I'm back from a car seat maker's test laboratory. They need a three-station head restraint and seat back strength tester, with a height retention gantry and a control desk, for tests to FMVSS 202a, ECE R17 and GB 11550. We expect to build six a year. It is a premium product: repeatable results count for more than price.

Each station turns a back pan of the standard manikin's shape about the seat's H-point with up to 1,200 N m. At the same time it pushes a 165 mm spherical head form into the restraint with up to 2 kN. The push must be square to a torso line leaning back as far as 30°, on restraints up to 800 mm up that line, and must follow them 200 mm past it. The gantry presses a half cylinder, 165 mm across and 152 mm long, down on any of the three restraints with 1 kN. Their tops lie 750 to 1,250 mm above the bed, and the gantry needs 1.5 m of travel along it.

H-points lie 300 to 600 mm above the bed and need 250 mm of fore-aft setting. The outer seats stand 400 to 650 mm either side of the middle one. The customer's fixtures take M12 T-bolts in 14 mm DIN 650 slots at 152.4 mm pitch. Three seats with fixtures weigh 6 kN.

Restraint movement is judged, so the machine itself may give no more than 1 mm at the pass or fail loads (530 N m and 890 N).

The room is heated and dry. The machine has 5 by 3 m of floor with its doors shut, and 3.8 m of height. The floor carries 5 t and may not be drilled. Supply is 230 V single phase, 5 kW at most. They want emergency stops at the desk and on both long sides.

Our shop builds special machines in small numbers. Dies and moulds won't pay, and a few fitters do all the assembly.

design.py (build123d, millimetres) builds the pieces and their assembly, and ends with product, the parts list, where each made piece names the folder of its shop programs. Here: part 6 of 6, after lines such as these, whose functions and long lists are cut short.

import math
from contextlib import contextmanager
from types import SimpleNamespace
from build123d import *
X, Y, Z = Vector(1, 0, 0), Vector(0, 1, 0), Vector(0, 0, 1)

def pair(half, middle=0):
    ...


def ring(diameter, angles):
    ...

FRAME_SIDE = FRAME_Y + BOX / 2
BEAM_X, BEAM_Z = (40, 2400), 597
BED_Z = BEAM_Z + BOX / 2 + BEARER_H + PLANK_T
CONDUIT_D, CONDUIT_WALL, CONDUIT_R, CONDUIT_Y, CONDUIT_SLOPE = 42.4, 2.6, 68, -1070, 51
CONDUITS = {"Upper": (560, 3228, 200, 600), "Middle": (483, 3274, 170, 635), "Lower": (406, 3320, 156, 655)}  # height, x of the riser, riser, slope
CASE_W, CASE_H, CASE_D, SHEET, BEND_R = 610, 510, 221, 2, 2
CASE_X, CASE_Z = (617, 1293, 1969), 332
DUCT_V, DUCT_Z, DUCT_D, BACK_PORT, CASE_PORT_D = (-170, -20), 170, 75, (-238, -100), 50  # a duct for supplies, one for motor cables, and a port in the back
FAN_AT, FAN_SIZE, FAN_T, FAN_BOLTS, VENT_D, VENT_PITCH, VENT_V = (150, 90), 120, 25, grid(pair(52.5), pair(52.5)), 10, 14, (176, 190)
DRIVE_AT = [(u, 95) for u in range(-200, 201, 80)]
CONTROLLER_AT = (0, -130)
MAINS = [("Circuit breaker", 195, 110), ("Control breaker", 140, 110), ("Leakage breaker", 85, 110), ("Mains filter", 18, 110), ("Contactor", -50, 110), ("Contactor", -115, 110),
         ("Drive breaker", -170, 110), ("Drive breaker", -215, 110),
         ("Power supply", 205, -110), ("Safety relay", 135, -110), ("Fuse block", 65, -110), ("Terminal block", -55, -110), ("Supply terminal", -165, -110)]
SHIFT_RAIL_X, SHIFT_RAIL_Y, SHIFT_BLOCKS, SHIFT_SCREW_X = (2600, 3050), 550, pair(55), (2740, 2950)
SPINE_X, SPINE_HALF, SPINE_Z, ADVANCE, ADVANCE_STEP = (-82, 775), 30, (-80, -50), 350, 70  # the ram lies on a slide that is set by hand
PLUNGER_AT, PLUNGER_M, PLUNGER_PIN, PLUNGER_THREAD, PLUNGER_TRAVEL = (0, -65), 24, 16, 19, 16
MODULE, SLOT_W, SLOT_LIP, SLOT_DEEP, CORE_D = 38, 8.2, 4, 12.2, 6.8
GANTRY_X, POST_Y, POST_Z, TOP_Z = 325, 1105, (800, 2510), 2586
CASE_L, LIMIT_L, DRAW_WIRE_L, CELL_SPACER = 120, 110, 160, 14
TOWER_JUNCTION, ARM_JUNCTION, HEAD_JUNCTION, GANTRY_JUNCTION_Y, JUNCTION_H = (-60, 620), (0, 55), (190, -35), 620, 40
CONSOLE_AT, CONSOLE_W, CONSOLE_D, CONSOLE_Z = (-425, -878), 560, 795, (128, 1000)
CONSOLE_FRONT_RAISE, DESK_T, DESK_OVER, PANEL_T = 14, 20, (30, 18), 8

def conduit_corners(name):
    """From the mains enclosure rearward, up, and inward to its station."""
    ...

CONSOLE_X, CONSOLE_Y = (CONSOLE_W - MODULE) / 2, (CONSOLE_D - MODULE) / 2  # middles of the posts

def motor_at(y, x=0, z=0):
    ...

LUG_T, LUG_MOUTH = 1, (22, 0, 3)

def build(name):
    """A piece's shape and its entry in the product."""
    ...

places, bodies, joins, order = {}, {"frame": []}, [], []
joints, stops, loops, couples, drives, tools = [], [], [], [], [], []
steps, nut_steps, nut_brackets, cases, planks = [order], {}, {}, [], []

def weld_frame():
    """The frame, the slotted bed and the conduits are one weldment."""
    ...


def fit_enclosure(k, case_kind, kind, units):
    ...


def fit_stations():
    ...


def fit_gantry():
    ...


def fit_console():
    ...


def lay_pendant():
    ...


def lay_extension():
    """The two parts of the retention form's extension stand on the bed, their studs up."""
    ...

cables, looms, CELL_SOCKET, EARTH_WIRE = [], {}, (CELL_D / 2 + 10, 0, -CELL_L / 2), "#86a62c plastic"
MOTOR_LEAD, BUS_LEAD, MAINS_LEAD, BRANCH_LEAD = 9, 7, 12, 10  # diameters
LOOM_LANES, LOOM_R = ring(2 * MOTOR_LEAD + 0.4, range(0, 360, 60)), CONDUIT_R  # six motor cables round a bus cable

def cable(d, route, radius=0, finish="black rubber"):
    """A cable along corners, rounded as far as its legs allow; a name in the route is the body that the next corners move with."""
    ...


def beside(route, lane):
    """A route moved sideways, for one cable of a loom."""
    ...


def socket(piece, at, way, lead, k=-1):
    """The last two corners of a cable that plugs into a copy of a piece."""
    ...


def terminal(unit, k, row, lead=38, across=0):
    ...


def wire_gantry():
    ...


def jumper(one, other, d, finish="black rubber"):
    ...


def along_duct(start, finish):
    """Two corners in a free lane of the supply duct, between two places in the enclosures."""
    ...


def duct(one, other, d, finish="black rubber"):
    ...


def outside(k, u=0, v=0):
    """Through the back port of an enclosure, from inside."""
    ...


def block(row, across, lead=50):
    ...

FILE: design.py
def wire_supplies():
    def lug(k, lead=25):
        return socket("Earth lug", LUG_MOUTH, X, lead, k)

    def fuse(across):
        return terminal("Fuse block", 0, -1, 45, across)

    x, _, z = places["Cable gland"][0].position
    cable(MAINS_LEAD, ["frame", *terminal("Supply terminal", 0, 1, 75, -8)[::-1], (x, -1022, z), (x, -760, z), (x - 60, -640, z), (x - 60, -420, 250), (x - 60, -420, 6), (x - 60, 1150, 6)])  # mains lead
    jumper(terminal("Supply terminal", 0, -1, 40, 10), block(-1, -64, 40), 6, EARTH_WIRE)
    for v, plug in ((-11, terminal("Supply terminal", 0, 1, 120, 8)), (11, terminal("Circuit breaker", 0, 1, 80, 12))):
        lead, start = socket("Isolator switch", (-24, v, -22), -X, 60)
        cable(MAINS_LEAD, ["door 3", start, lead, (1760, lead.Y, lead.Z + 2 * v), "frame", (1700, -1050, lead.Z + 4 * v), *plug])
    chain = [("Circuit breaker", 0), ("Leakage breaker", 0), ("Mains filter", 0), ("Contactor", 0), ("Contactor", 1), ("Drive breaker", 0), ("Drive breaker", 1)]
    for k, (one, other) in enumerate(zip(chain, chain[1:])):
        row = k % 2 * 2 - 1
        jumper(terminal(*one, row, 60, 9), terminal(*other, row, 60, -9), MAINS_LEAD)
    jumper(terminal("Circuit breaker", 0, -1, 90, 15), terminal("Control breaker", 0, -1, 90, -6), MAINS_LEAD)
    jumper(terminal("Control breaker", 0, 1, 90, 6), terminal("Power supply", 0, 1, 45), 8)
    jumper(terminal("Power supply", 0, -1, 45), terminal("Fuse block", 0, 1, 90), BRANCH_LEAD)
    duct(fuse(-24), terminal("Motion controller", 0, -1, 60, 60), 6)
    jumper(fuse(24), terminal("Safety relay", 0, -1), 5)
    for k in range(2):
        duct(fuse(8 * k), socket("Fan", (-FAN_SIZE / 2, 0, FAN_T / 2), -X, 30, k), 3)
        jumper(terminal("Safety relay", 0, 1, across=10 - 10 * k), terminal("Contactor", k, -1, 58, 17), 4)
    jumper(terminal("Safety relay", 0, 1, across=-10), block(1, 62, 103), 8)
    duct(terminal("Motion controller", 0, -1, 60, 80), block(-1, 15), 5)
    for k, drives_ in enumerate((range(5), range(5, len(places["Twin drive"])))):  # each drive enclosure has a breaker, a fuse, a torque-off line and a bus line
        first, last = drives_[0], drives_[-1]
        duct(terminal("Twin drive", last, 1, 45, 8), terminal("Drive breaker", k, -1, 80, 6), BRANCH_LEAD)
        duct(terminal("Twin drive", last, 1, 40, 22), fuse(-8 - 8 * k), 6)
        duct(terminal("Twin drive", first, 1, 45, -8), block(-1, 30 + 8 * k), 5)
        (jumper if k else duct)(terminal("Twin drive", first, 1, 40, -22), terminal("Motion controller", 0, 1, 138, -85 + 8 * k), 5)
        for one, other in zip(drives_, drives_[1:]):
            jumper(terminal("Twin drive", one, 1, 45, 8), terminal("Twin drive", other, 1, 45, -8), BRANCH_LEAD)
            for across, lead in ((16, 30), (22, 20)):
                jumper(terminal("Twin drive", one, 1, lead, across), terminal("Twin drive", other, 1, lead, -across), 5)
    for k in range(3):  # earth: each door to its case, each case and the frame to the earth bar
        case, leaf = lug(2 * k + 1), lug(2 * k + 2, 60)
        cable(4, [f"door {k + 1}", *leaf[::-1], "frame", case[0] + Z * 70, *case], finish=EARTH_WIRE)
        if k < 2:
            duct(lug(2 * k + 1, 40), block(-1, -50 + 5 * k), 5, EARTH_WIRE)
    jumper(lug(5, 60), block(-1, -57, 70), 5, EARTH_WIRE)
    port = outside(2, 8, -16)
    cable(5, ["frame", *block(-1, -38, 75)[::-1], port[0], (port[0][0], -740, port[0][2]), *lug(0, 48)], finish=EARTH_WIRE)


def wire_looms():
    """Each motor's own cable, from its drive's plug to the motor."""
    plugs = [terminal("Twin drive", k, -1, 42, across) for k in range(len(places["Twin drive"])) for across in pair(14)]
    buses = [terminal("Motion controller", 0, 1, 45, across) for across in range(-45, 46, 30)]
    shift, gantry = plugs[10:12], plugs[12:14]
    del plugs[10:14]
    for k, (depth, v) in enumerate(ring(34, (90, 210, 330))):
        conduit = list(CONDUITS)[k]
        start, rise = Vector(CASE_X[2] + CASE_W / 2 + 0.5, CONDUIT_Y, CONDUITS[conduit][0]), 2040 + 55 * k
        lane_y, lane_z = -FRAME_SIDE - DUCT_Z - depth, CASE_Z + DUCT_V[1] + v
        hanging, tails = looms[conduit]
        trunk = [(0, lane_y, lane_z), (rise, lane_y, lane_z), (rise + 60, CONDUIT_Y, start.Z), *(start + corner for corner in conduit_corners(conduit)[1:-1]), *hanging]
        for lane, tail, (lead, plug) in zip([*LOOM_LANES, (0, 0)], tails, [*(plugs.pop() for _ in LOOM_LANES), buses.pop()]):
            first, *route = beside(trunk, lane)
            turn = [(lead.X, lead.Y, CASE_Z - 5)] * any(lane)
            cable(MOTOR_LEAD if any(lane) else BUS_LEAD, ["frame", plug, lead, *turn, (lead.X + 60, first.Y, first.Z), *route, *tail], LOOM_R)
    for k, (x, (lead, plug)) in enumerate(zip(SHIFT_SCREW_X, shift)):
        port = outside(1, 14, 10 * k - 5)
        cable(MOTOR_LEAD, ["frame", plug, lead, (lead.X, lead.Y, CASE_Z - 40), port[0], (port[0][0], 1030 + 10 * k, port[0][2]), (x - 180, 1030 + 10 * k, 346), *socket("Servo motor", motor_at(95, 44), X, 55, k)])
    port, back = outside(1, -6, 7), GANTRY_X + 20
    trunk = [port[0], (port[0][0], 1100, port[0][2]), (1300, 1250, 11), "gantry", (back, 1250, 11), (back, 1175, 640), (back, 1175, 2440), (GANTRY_X + 105, 1160, 2565), (GANTRY_X + 105, 800, 2565)]
    stop = block(1, -36, 85)
    heads = [*([plug, lead, (lead.X, lead.Y, CASE_Z - 40)] for lead, plug in gantry), buses.pop()[::-1], [*stop[::-1], *along_duct(stop[0], port[0])]]
    for d, lane, head, tail in zip((MOTOR_LEAD, MOTOR_LEAD, BUS_LEAD, 6), ring(12, (0, 180, 90, 270)), heads, looms["gantry"]):
        cable(d, ["frame", *head, *beside(trunk, lane), *tail], LOOM_R)
    port = outside(2, 14, 4)
    cable(6, ["frame", *block(-1, -24, 100)[::-1], port[0], (port[0][0], -700, port[0][2]), (2440, -700, port[0][2]), (2440, -1000, port[0][2]), (2440, -1000, BEAM_Z),
              *socket("Stop box", (-CASE_L / 2, 0, 36), -X, 70, 1)])
    port = outside(2, -15, 6)
    cable(6, ["frame", *block(1, -62, 85)[::-1], port[0], (port[0][0], 1000, port[0][2]), (2100, 1100, 480), *socket("Stop box", (-CASE_L / 2, 0, 36), -X, 70, 0)])
    x, y, z = CONSOLE_PORT
    links = [(10, terminal("Motion controller", 0, 1, 45, -65), outside(1, -2, -13), (8, 10), socket("Computer", (130, 60, -450), -Z, 100)),
             (8, terminal("Control breaker", 0, 1, 75, -6), outside(2, -10, -10), (10, -8), socket("Outlet box", (20, 0, JUNCTION_H), Z, 70)),
             (9, block(1, -52, 85), outside(2, 3, 3), (-2, -15), socket("Junction box", (-30, 0, JUNCTION_H), Z, 50))]
    for k, (d, source, port, (u, v), plug) in enumerate(links):  # data, mains, and the stop, mode and pendant lines to the console
        floor = [(port[1][0] - 40, 14 * k - 560, d / 2), (300, 14 * k - 640, d / 2), (-20, 14 * k - 700, d / 2), (-70, 14 * k - 680, 200)]
        cable(d, ["frame", *source[::-1], *port, *floor, "console", (x + 80, y + u, z + v), (x - 110, y + u, z + v), *plug], 90, "grey rubber")


CONSOLE_PORT = (CONSOLE_AT[0] + CONSOLE_X, CONSOLE_AT[1] + CONSOLE_Y - MODULE / 2 - 60, CONSOLE_Z[0] + 2 * MODULE - SLOT_DEEP + 90)


def wire_console():
    (x, y, z), (left, middle_y), top = CONSOLE_PORT, CONSOLE_AT, CONSOLE_Z[1] + DESK_T
    cable(10, ["frame", *socket("Pendant", (-162, 0, 42), -X, 70)[::-1], (680, -850, BED_Z + 5.5), (-70, -880, BED_Z + 5.5), (-70, y - 8, z + 120), "console", (x + 70, y - 8, z + 4), (x - 110, y - 8, z + 4),
               *socket("Junction box", (-10, 0, JUNCTION_H), Z, 70)], 90, "grey rubber")
    for k, (d, lead) in enumerate([(6, socket("Monitor", (60, 8, 120), Y, 60)), (3, socket("Keyboard", (-100, 80, 8), Y, 400)), (3, socket("Mouse", (0, 55, 6), Y, 400))]):
        hole = (left + (0, -12, 12)[k], middle_y + 260)
        cable(d, ["console", *lead[::-1], (*hole, top + 30), (*hole, 600), *socket("Computer", (-40 + 30 * k, 130, -450), -Z, 100)])
    cable(5, ["console", *socket("Printer", (-100, 150, 40), Y, 110)[::-1], *socket("Computer", (-100, 130, -450), -Z, 40)])
    cable(4, ["console", *socket("Stop contact block", (15, 0, -30), X, 50)[::-1], (left + 157, middle_y - 358, 986), (left + 157, middle_y + 100, 986), *socket("Junction box", (40, 0, JUNCTION_H), Z, 140)])
    lead, plug = socket("Mode box", (CASE_L / 2, 0, 28), X, 50)
    cable(6, ["console", plug, lead, (lead.X, y - 60, 800), (x + 50, y - 12, z + 14), (x - 110, y - 12, z + 14), *socket("Junction box", (15, 0, JUNCTION_H), Z, 100)])
    outlets = [socket("Outlet box", (u, 0, JUNCTION_H), Z, 110) for u in (-45, -25, -5)]
    cable(6, ["console", *socket("Computer", (-170, 60, -450), -Z, 60)[::-1], *outlets[0]])
    cable(6, ["console", *socket("Printer", (-150, 150, 40), Y, 240)[::-1], *outlets[1]])
    cable(6, ["console", *socket("Monitor", (-60, 8, 120), Y, 60)[::-1], (left, middle_y + 273, top + 30), (left, middle_y + 273, 600), *outlets[2]])


if __name__ == "__main__":
    weld_frame()
    fit_stations()
    fit_gantry()
    fit_enclosure(0, "End", "Drive", [("Twin drive", *at) for at in DRIVE_AT[:5]])
    fit_enclosure(1, "Drive", "Drive", [*(("Twin drive", *at) for at in DRIVE_AT), ("Motion controller", *CONTROLLER_AT)])
    fit_enclosure(2, "Mains", "Mains", MAINS)
    lay_pendant()
    lay_extension()
    fit_console()
    wire_gantry()
    wire_supplies()
    wire_looms()
    wire_console()
    built = {name: build(name) for name in places}

    def copies(name):
        return [place * built[name][0] for place in places[name]]

    assembly = Compound(children=[
        *copies("Low rail"),  # Low rail
        *copies("Cross tube"),  # Cross tube
        *copies("Front keel link"),  # Front keel link
        *copies("Rear keel link"),  # Rear keel link
        *copies("Keel"),  # Keel
        *copies("Inner leg"),  # Inner leg
        *copies("Leg"),  # Leg
        *copies("Foot stub"),  # Foot stub
        *copies("Levelling plate"),  # Levelling plate
        *copies("Inner beam"),  # Inner beam
        *copies("Bed beam"),  # Bed beam
        *copies("Frame brace"),  # Frame brace
        *copies("Wireway"),  # Wireway
        *copies("Plank bearer"),  # Plank bearer
        *copies("Front plank"),  # Front plank
        *copies("Bed plank"),  # Bed plank
        *copies("Slot floor"),  # Slot floor
        *copies("Rail bar"),  # Rail bar
        *copies("Bearing pad"),  # Bearing pad
        *copies("Stop pad"),  # Stop pad
        *copies("Stop outrigger"),  # Stop outrigger
        *copies("Stop box plate"),  # Stop box plate
        *copies("Outrigger"),  # Outrigger
        *copies("Conduit post"),  # Conduit post
        *copies("Post cap"),  # Post cap
        *copies("Upper conduit"),  # Upper conduit
        *copies("Middle conduit"),  # Middle conduit
        *copies("Lower conduit"),  # Lower conduit
        *copies("Conduit tie"),  # Conduit tie
        *copies("Tube cap"),  # Tube cap
        *copies("Conduit bush"),  # Conduit bush
        *copies("Tube plug"),  # Tube plug
        *copies("Nut M16"),  # Nut M16
        *copies("Hex bolt M16x70"),  # Hex bolt M16x70
        *copies("Earth lug"),  # Earth lug
        *copies("Cap screw M6x10"),  # Cap screw M6x10
        *copies("Stop box"),  # Stop box
        *copies("Stop box button"),  # Stop box button
        *copies("Cap screw M8x16"),  # Cap screw M8x16
        *copies("Stop yoke"),  # Stop yoke
        *copies("Cap screw M10x35"),  # Cap screw M10x35
        *copies("Pillow block shim"),  # Pillow block shim
        *copies("Long ball screw"),  # Long ball screw
        *copies("Long screw nut"),  # Long screw nut
        *copies("Nut bracket"),  # Nut bracket
        *copies("Cap screw M6x20"),  # Cap screw M6x20
        *copies("Pillow block housing"),  # Pillow block housing
        *copies("Pillow block inner ring"),  # Pillow block inner ring
        *copies("Set screw M6x6"),  # Set screw M6x6
        *copies("Shaft key"),  # Shaft key
        *copies("Gearbox bracket"),  # Gearbox bracket
        *copies("Servo worm box"),  # Servo worm box
        *copies("Servo motor"),  # Servo motor
        *copies("Servo box output"),  # Servo box output
        *copies("Cap screw M6x16"),  # Cap screw M6x16
        *copies("Set screw M6x8"),  # Set screw M6x8
        *copies("Cap screw M10x25"),  # Cap screw M10x25
        *copies("Sled spacer"),  # Sled spacer
        *copies("Cap screw M10x45"),  # Cap screw M10x45
        *copies("Sled plate"),  # Sled plate
        *copies("Rail riser"),  # Rail riser
        *copies("Cap screw M6x25"),  # Cap screw M6x25
        *copies("Fore-aft guide rail"),  # Fore-aft guide rail
        *copies("Fore-aft guide carriage"),  # Fore-aft guide carriage
        *copies("Short ball screw"),  # Short ball screw
        *copies("Short screw nut"),  # Short screw nut
        *copies("Thrust block housing"),  # Thrust block housing
        *copies("Thrust block inner ring"),  # Thrust block inner ring
        *copies("Screw lock nut"),  # Screw lock nut
        *copies("End block housing"),  # End block housing
        *copies("End block inner ring"),  # End block inner ring
        *copies("Fore-aft worm box"),  # Fore-aft worm box
        *copies("Fore-aft pre-stage"),  # Fore-aft pre-stage
        *copies("Fore-aft motor"),  # Fore-aft motor
        *copies("Fore-aft box output"),  # Fore-aft box output
        *copies("Cap screw M8x50"),  # Cap screw M8x50
        *copies("Tower base"),  # Tower base
        *copies("Tower front"),  # Tower front
        *copies("Tower side"),  # Tower side
        *copies("Tower drive side"),  # Tower drive side
        *copies("Cable arm lug"),  # Cable arm lug
        *copies("Lift stop lug"),  # Lift stop lug
        *copies("Dowel"),  # Dowel
        *copies("Cap screw M8x35"),  # Cap screw M8x35
        *copies("Proximity switch"),  # Proximity switch
        *copies("Sensor nut"),  # Sensor nut
        *copies("Bus box"),  # Bus box
        *copies("Hex bolt M12x50"),  # Hex bolt M12x50
        *copies("Nut M12"),  # Nut M12
        *copies("Lift scale"),  # Lift scale
        *copies("Button screw M4x10"),  # Button screw M4x10
        *copies("Upright guide rail"),  # Upright guide rail
        *copies("Cap screw M5x16"),  # Cap screw M5x16
        *copies("Upright guide carriage"),  # Upright guide carriage
        *copies("Lift drive plate"),  # Lift drive plate
        *copies("Safety nut"),  # Safety nut
        *copies("Nut blade"),  # Nut blade
        *copies("Lift plate"),  # Lift plate
        *copies("Arm deck"),  # Arm deck
        *copies("Arm bulkhead"),  # Arm bulkhead
        *copies("Nose rib"),  # Nose rib
        *copies("Arm plate"),  # Arm plate
        *copies("Pivot hub"),  # Pivot hub
        *copies("Cap screw M5x25"),  # Cap screw M5x25
        *copies("Cap screw M10x40"),  # Cap screw M10x40
        *copies("Lift flag"),  # Lift flag
        *copies("Button screw M5x12"),  # Button screw M5x12
        *copies("Lift pointer"),  # Lift pointer
        *copies("Pivot collar"),  # Pivot collar
        *copies("Lever plate"),  # Lever plate
        *copies("Pan plate"),  # Pan plate
        *copies("Narrow back pan"),  # Narrow back pan
        *copies("Cap screw M8x25"),  # Cap screw M8x25
        *copies("Pivot shaft"),  # Pivot shaft
        *copies("Pivot bearing inner ring"),  # Pivot bearing inner ring
        *copies("Pivot bearing outer ring"),  # Pivot bearing outer ring
        *copies("Set screw M8x20"),  # Set screw M8x20
        *copies("Pivot disc"),  # Pivot disc
        *copies("Cap screw M4x16"),  # Cap screw M4x16
        *copies("Magnet holder"),  # Magnet holder
        *copies("Encoder magnet"),  # Encoder magnet
        *copies("Angle encoder"),  # Angle encoder
        *copies("Cap screw M4x12"),  # Cap screw M4x12
        *copies("Tower cover"),  # Tower cover
        *copies("Loom grommet"),  # Loom grommet
        *copies("Cover grommet"),  # Cover grommet
        *copies("Column foot"),  # Column foot
        *copies("Column plate"),  # Column plate
        *copies("Column rib"),  # Column rib
        *copies("Trunnion cheek"),  # Trunnion cheek
        *copies("Trunnion bush"),  # Trunnion bush
        *copies("Cap screw M12x40"),  # Cap screw M12x40
        *copies("Amplifier case"),  # Amplifier case
        *copies("Board standoff"),  # Board standoff
        *copies("Amplifier board"),  # Amplifier board
        *copies("Cap screw M3x6"),  # Cap screw M3x6
        *copies("Amplifier lid"),  # Amplifier lid
        *copies("Cap screw M8x20"),  # Cap screw M8x20
        *copies("Back cylinder"),  # Back cylinder
        *copies("Back rod"),  # Back rod
        *copies("Back load cell"),  # Back load cell
        *copies("Thin nut M16"),  # Thin nut M16
        *copies("Rod eye"),  # Rod eye
        *copies("Pivot screw"),  # Pivot screw
        *copies("Lever pin"),  # Lever pin
        *copies("Pin spacer"),  # Pin spacer
        *copies("Nylon nut M12"),  # Nylon nut M12
        *copies("Height rack"),  # Height rack
        *copies("Cap screw M5x20"),  # Cap screw M5x20
        *copies("Height sensor"),  # Height sensor
        *copies("Stop bar"),  # Stop bar
        *copies("Cap screw M8x30"),  # Cap screw M8x30
        *copies("Head carriage"),  # Head carriage
        *copies("Tilt post"),  # Tilt post
        *copies("Cable post"),  # Cable post
        *copies("Motor bridge"),  # Motor bridge
        *copies("Height motor plate"),  # Height motor plate
        *copies("Tilt bearing outer ring"),  # Tilt bearing outer ring
        *copies("Tilt bearing inner ring"),  # Tilt bearing inner ring
        *copies("Height gearhead"),  # Height gearhead
        *copies("Height motor"),  # Height motor
        *copies("Height output shaft"),  # Height output shaft
        *copies("Height pinion"),  # Height pinion
        *copies("Cap screw M5x12"),  # Cap screw M5x12
        *copies("Wire post"),  # Wire post
        *copies("Cap screw M12x70"),  # Cap screw M12x70
        *copies("Tilt cheek"),  # Tilt cheek
        *copies("Tilt axle"),  # Tilt axle
        *copies("Tilt bridge"),  # Tilt bridge
        *copies("Advance guide carriage"),  # Advance guide carriage
        *copies("Cap screw M5x35"),  # Cap screw M5x35
        *copies("Tilt cylinder"),  # Tilt cylinder
        *copies("Tilt motor"),  # Tilt motor
        *copies("Tilt rod"),  # Tilt rod
        *copies("Carrier frame"),  # Carrier frame
        *copies("Junction box"),  # Junction box
        *copies("Cap screw M6x30"),  # Cap screw M6x30
        *copies("Ram slide"),  # Ram slide
        *copies("Advance guide rail"),  # Advance guide rail
        *copies("Ram block"),  # Ram block
        *copies("Ball bush"),  # Ball bush
        *copies("Ram tube"),  # Ram tube
        *copies("Ram drive"),  # Ram drive
        *copies("Ram rod"),  # Ram rod
        *copies("Guide rod"),  # Guide rod
        *copies("Ram yoke"),  # Ram yoke
        *copies("Rod stop washer"),  # Rod stop washer
        *copies("Slide stop"),  # Slide stop
        *copies("Load cell"),  # Load cell
        *copies("Head form"),  # Head form
        *copies("Plunger body"),  # Plunger body
        *copies("Plunger pin"),  # Plunger pin
        *copies("Lower cable arm"),  # Lower cable arm
        *copies("Swivel eye"),  # Swivel eye
        *copies("Set screw M6x10"),  # Set screw M6x10
        *copies("Swivel lug"),  # Swivel lug
        *copies("Upper cable arm"),  # Upper cable arm
        *copies("Shift guide rail"),  # Shift guide rail
        *copies("Shift guide carriage"),  # Shift guide carriage
        *copies("Button screw M8x35"),  # Button screw M8x35
        *copies("Wide back pan"),  # Wide back pan
        *copies("Gauge beam"),  # Gauge beam
        *copies("Gauge sensor"),  # Gauge sensor
        *copies("Gantry track"),  # Gantry track
        *copies("Slot nut"),  # Slot nut
        *copies("Travel rack"),  # Travel rack
        *copies("Stop sleeve"),  # Stop sleeve
        *copies("Cap screw M8x22"),  # Cap screw M8x22
        *copies("Track stop"),  # Track stop
        *copies("Gantry post"),  # Gantry post
        *copies("Gantry foot plate"),  # Gantry foot plate
        *copies("Button screw M8x20"),  # Button screw M8x20
        *copies("Gantry shoe"),  # Gantry shoe
        *copies("Button screw M6x30"),  # Button screw M6x30
        *copies("Shaft steady"),  # Shaft steady
        *copies("Button screw M6x20"),  # Button screw M6x20
        *copies("Shaft bush"),  # Shaft bush
        *copies("Button screw M8x16"),  # Button screw M8x16
        *copies("Cable clip"),  # Cable clip
        *copies("Limit switch"),  # Limit switch
        *copies("Cap screw M8x10"),  # Cap screw M8x10
        *copies("Crossbeam"),  # Crossbeam
        *copies("Form plate"),  # Form plate
        *copies("Clamp pad"),  # Clamp pad
        *copies("Form slider"),  # Form slider
        *copies("Cap screw M5x30"),  # Cap screw M5x30
        *copies("Clamp lever"),  # Clamp lever
        *copies("Form cheek"),  # Form cheek
        *copies("Button screw M5x16"),  # Button screw M5x16
        *copies("Set screw M16x50"),  # Set screw M16x50
        *copies("Cell spacer"),  # Cell spacer
        *copies("Form back"),  # Form back
        *copies("Form shell"),  # Form shell
        *copies("Beam shoe"),  # Beam shoe
        *copies("Shoe sleeve"),  # Shoe sleeve
        *copies("Jack screw"),  # Jack screw
        *copies("Hose bracket"),  # Hose bracket
        *copies("Hose grommet"),  # Hose grommet
        *copies("Switch flag"),  # Switch flag
        *copies("Beam cheek"),  # Beam cheek
        *copies("Top beam"),  # Top beam
        *copies("Corner gusset"),  # Corner gusset
        *copies("Draw-wire sensor"),  # Draw-wire sensor
        *copies("Shaft support"),  # Shaft support
        *copies("Gearmotor mount"),  # Gearmotor mount
        *copies("Jack worm box"),  # Jack worm box
        *copies("Jack motor"),  # Jack motor
        *copies("Jack box output"),  # Jack box output
        *copies("Travel worm box"),  # Travel worm box
        *copies("Travel motor"),  # Travel motor
        *copies("Travel box output"),  # Travel box output
        *copies("Jack plate"),  # Jack plate
        *copies("Jack case"),  # Jack case
        *copies("Jack worm"),  # Jack worm
        *copies("Corner box case"),  # Corner box case
        *copies("Corner box input"),  # Corner box input
        *copies("Corner box output"),  # Corner box output
        *copies("Travel pinion"),  # Travel pinion
        *copies("Upright shaft"),  # Upright shaft
        *copies("Jack shaft"),  # Jack shaft
        *copies("Travel shaft"),  # Travel shaft
        *copies("End enclosure"),  # End enclosure
        *copies("Lock keeper"),  # Lock keeper
        *copies("Hinge pin half"),  # Hinge pin half
        *copies("Button screw M6x10"),  # Button screw M6x10
        *copies("Nut M6"),  # Nut M6
        *copies("Backplate spacer"),  # Backplate spacer
        *copies("Drive backplate"),  # Drive backplate
        *copies("Fan"),  # Fan
        *copies("Button screw M4x35"),  # Button screw M4x35
        *copies("Nut M4"),  # Nut M4
        *copies("Twin drive"),  # Twin drive
        *copies("Cap screw M5x8"),  # Cap screw M5x8
        *copies("Door seal"),  # Door seal
        *copies("Drive door"),  # Drive door
        *copies("Hinge socket half"),  # Hinge socket half
        *copies("Button screw M5x10"),  # Button screw M5x10
        *copies("Nut M5"),  # Nut M5
        *copies("Lock housing"),  # Lock housing
        *copies("Lock plug"),  # Lock plug
        *copies("Lock nut"),  # Lock nut
        *copies("Lock tongue"),  # Lock tongue
        *copies("Cap screw M5x10"),  # Cap screw M5x10
        *copies("Drive enclosure"),  # Drive enclosure
        *copies("Duct grommet"),  # Duct grommet
        *copies("Port grommet"),  # Port grommet
        *copies("Motion controller"),  # Motion controller
        *copies("Mains enclosure"),  # Mains enclosure
        *copies("Cable gland"),  # Cable gland
        *copies("Gland nut"),  # Gland nut
        *copies("Mains backplate"),  # Mains backplate
        *copies("Circuit breaker"),  # Circuit breaker
        *copies("Control breaker"),  # Control breaker
        *copies("Leakage breaker"),  # Leakage breaker
        *copies("Mains filter"),  # Mains filter
        *copies("Contactor"),  # Contactor
        *copies("Drive breaker"),  # Drive breaker
        *copies("Power supply"),  # Power supply
        *copies("Safety relay"),  # Safety relay
        *copies("Fuse block"),  # Fuse block
        *copies("Terminal block"),  # Terminal block
        *copies("Supply terminal"),  # Supply terminal
        *copies("Mains door"),  # Mains door
        *copies("Isolator handle"),  # Isolator handle
        *copies("Isolator switch"),  # Isolator switch
        *copies("Pendant"),  # Pendant
        *copies("Pendant guard"),  # Pendant guard
        *copies("Form extension"),  # Form extension
        *copies("Console end rail"),  # Console end rail
        *copies("Console post"),  # Console post
        *copies("Button screw M8x55"),  # Button screw M8x55
        *copies("Castor fork"),  # Castor fork
        *copies("Castor wheel"),  # Castor wheel
        *copies("Console side rail"),  # Console side rail
        *copies("Console side panel"),  # Console side panel
        *copies("Panel coupling"),  # Panel coupling
        *copies("Coupling nut"),  # Coupling nut
        *copies("Console top rail"),  # Console top rail
        *copies("Outlet box"),  # Outlet box
        *copies("Mode box"),  # Mode box
        *copies("Console rear panel"),  # Console rear panel
        *copies("Rack strip"),  # Rack strip
        *copies("Computer"),  # Computer
        *copies("Blank panel"),  # Blank panel
        *copies("Printer shelf"),  # Printer shelf
        *copies("Shelf gusset"),  # Shelf gusset
        *copies("Stop button"),  # Stop button
        *copies("Stop contact block"),  # Stop contact block
        *copies("Printer"),  # Printer
        *copies("Desk top"),  # Desk top
        *copies("Desk trim"),  # Desk trim
        *copies("Monitor"),  # Monitor
        *copies("Keyboard"),  # Keyboard
        *copies("Mouse"),  # Mouse
    ])

    def filled(sequence):
        return [{**s, "steps": filled(s["steps"])} if "group" in s else s for s in sequence if s.get("put") != []]

    def each(axis, value):
        return {f"{station} {axis}": value for station in ("right", "centre", "left")}

    product = {
        "name": "Three-station head restraint and seat back strength tester",
        "yearly": 6,
        "pieces": {name: entry for name, (_, entry) in built.items()},
        "bodies": bodies,
        "joins": joins,
        "joints": joints,
        "stops": stops,
        "loops": loops,
        "couples": couples,
        "drives": drives,
        "tools": tools,
        "order": filled(order),
        # Supply: a lead of 3 x 4 mm2 comes through the gland to the supply terminal; its earth goes on to the earth bar, and from there to the frame, the cases and the doors.
        #   230 V runs in 4 mm2 through the door isolator, the 25 A breaker, the type B residual-current breaker, the filter and two contactors in series to two 16 A breakers,
        #   each of which feeds one enclosure's drives in 2.5 mm2. The motors' ratings add up to 7.3 kW, but a test runs six of them (2.9 kW) and the controller keeps the sum under 5 kW.
        #   The 10 A control breaker feeds the console's outlets and the power supply in 1.5 mm2. The 24 V 20 A go only to the fuse block: 6 A for each enclosure's drives and brakes,
        #   4 A for the controller, whose bus ports give 1 A each, 1 A for the safety relay and the contactor coils, 0.5 A for each fan.
        # Eleven twin drives run the 22 motors (230 V, 3.5 A rated and 8 A peak at most). Each motor has a screened hybrid cable of its own, plugged straight into its drive:
        #   4 x 0.75 mm2 with earth, a brake pair and a pair for its absolute encoder. Mains, bus, and 24 V with torque-off run from drive to drive in three separate leads.
        # Station looms: six motor cables and a bus cable with 24 V, through the upper duct and a conduit, then in a hanging loop to the tower. Three motor cables go on
        #   over the cable arm to plugs in the head's junction box. The tower's bus box reads four end switches and the gauge sensor; the arm's reads the angle encoder,
        #   the height sensor and the amplifier. Side shift motors: own cables under the bed. Gantry loom: two motor cables, a bus cable and the stop button's line;
        #   its bus box reads two limit switches, the jack's encoder, the draw wire and the crossbeam's amplifier.
        # The seven load cells have short screened leads, apart from all motor cables, to four amplifiers; only the bus goes back to the controller and the console's computer.
        # The four stop buttons lie in both channels of the safety relay, which drops the contactors and the drives' torque; the brakes then close. The console's key chooses the mode:
        #   in set-up the pendant's enabling switch must be held as well, and the drives only jog; in test the key bridges that switch, and the console runs the machine.
        #   The button beside the key resets the relay. Buttons, key and isolator are drawn at rest, with no joints
        "cables": cables,
        "show": [
            {"move": {"right shift": -120, "left shift": -120, "crossbeam": 150, **each("fore-aft", 60), **each("lift", 100), **each("height", 385), **each("plunger", PLUNGER_TRAVEL)}, "seconds": 1.1},
            {"move": {**each("advance", ADVANCE), **each("back", 30), "gantry": 500}, "seconds": 1.3},
            {"move": each("plunger", 0), "seconds": 0.2},
            {"move": {**each("tilt", 30), "crossbeam": -400}, "seconds": 1.2},
            {"move": each("push", 400), "seconds": 1.3},
            {"move": {**each("push", 0), "crossbeam": 0}, "seconds": 1},
        ],
        "carries": [{"on": planks[8:13], "newtons": 6000}],  # three seats with their fixtures
        "spec": {
            "grams": 4_100_000,
            "volts": 230,
            "watts": 5000,
            "loads": [{"on": tool["on"], "newtons": newtons, "way": way, "at": tool["at"]}
                      for tool, (newtons, way) in zip(tools, [(4000, (1, 0, 0)), (2000, (1, 0, 0))] * 3 + [(1000, (0, 0, 1))])],
        },
    }
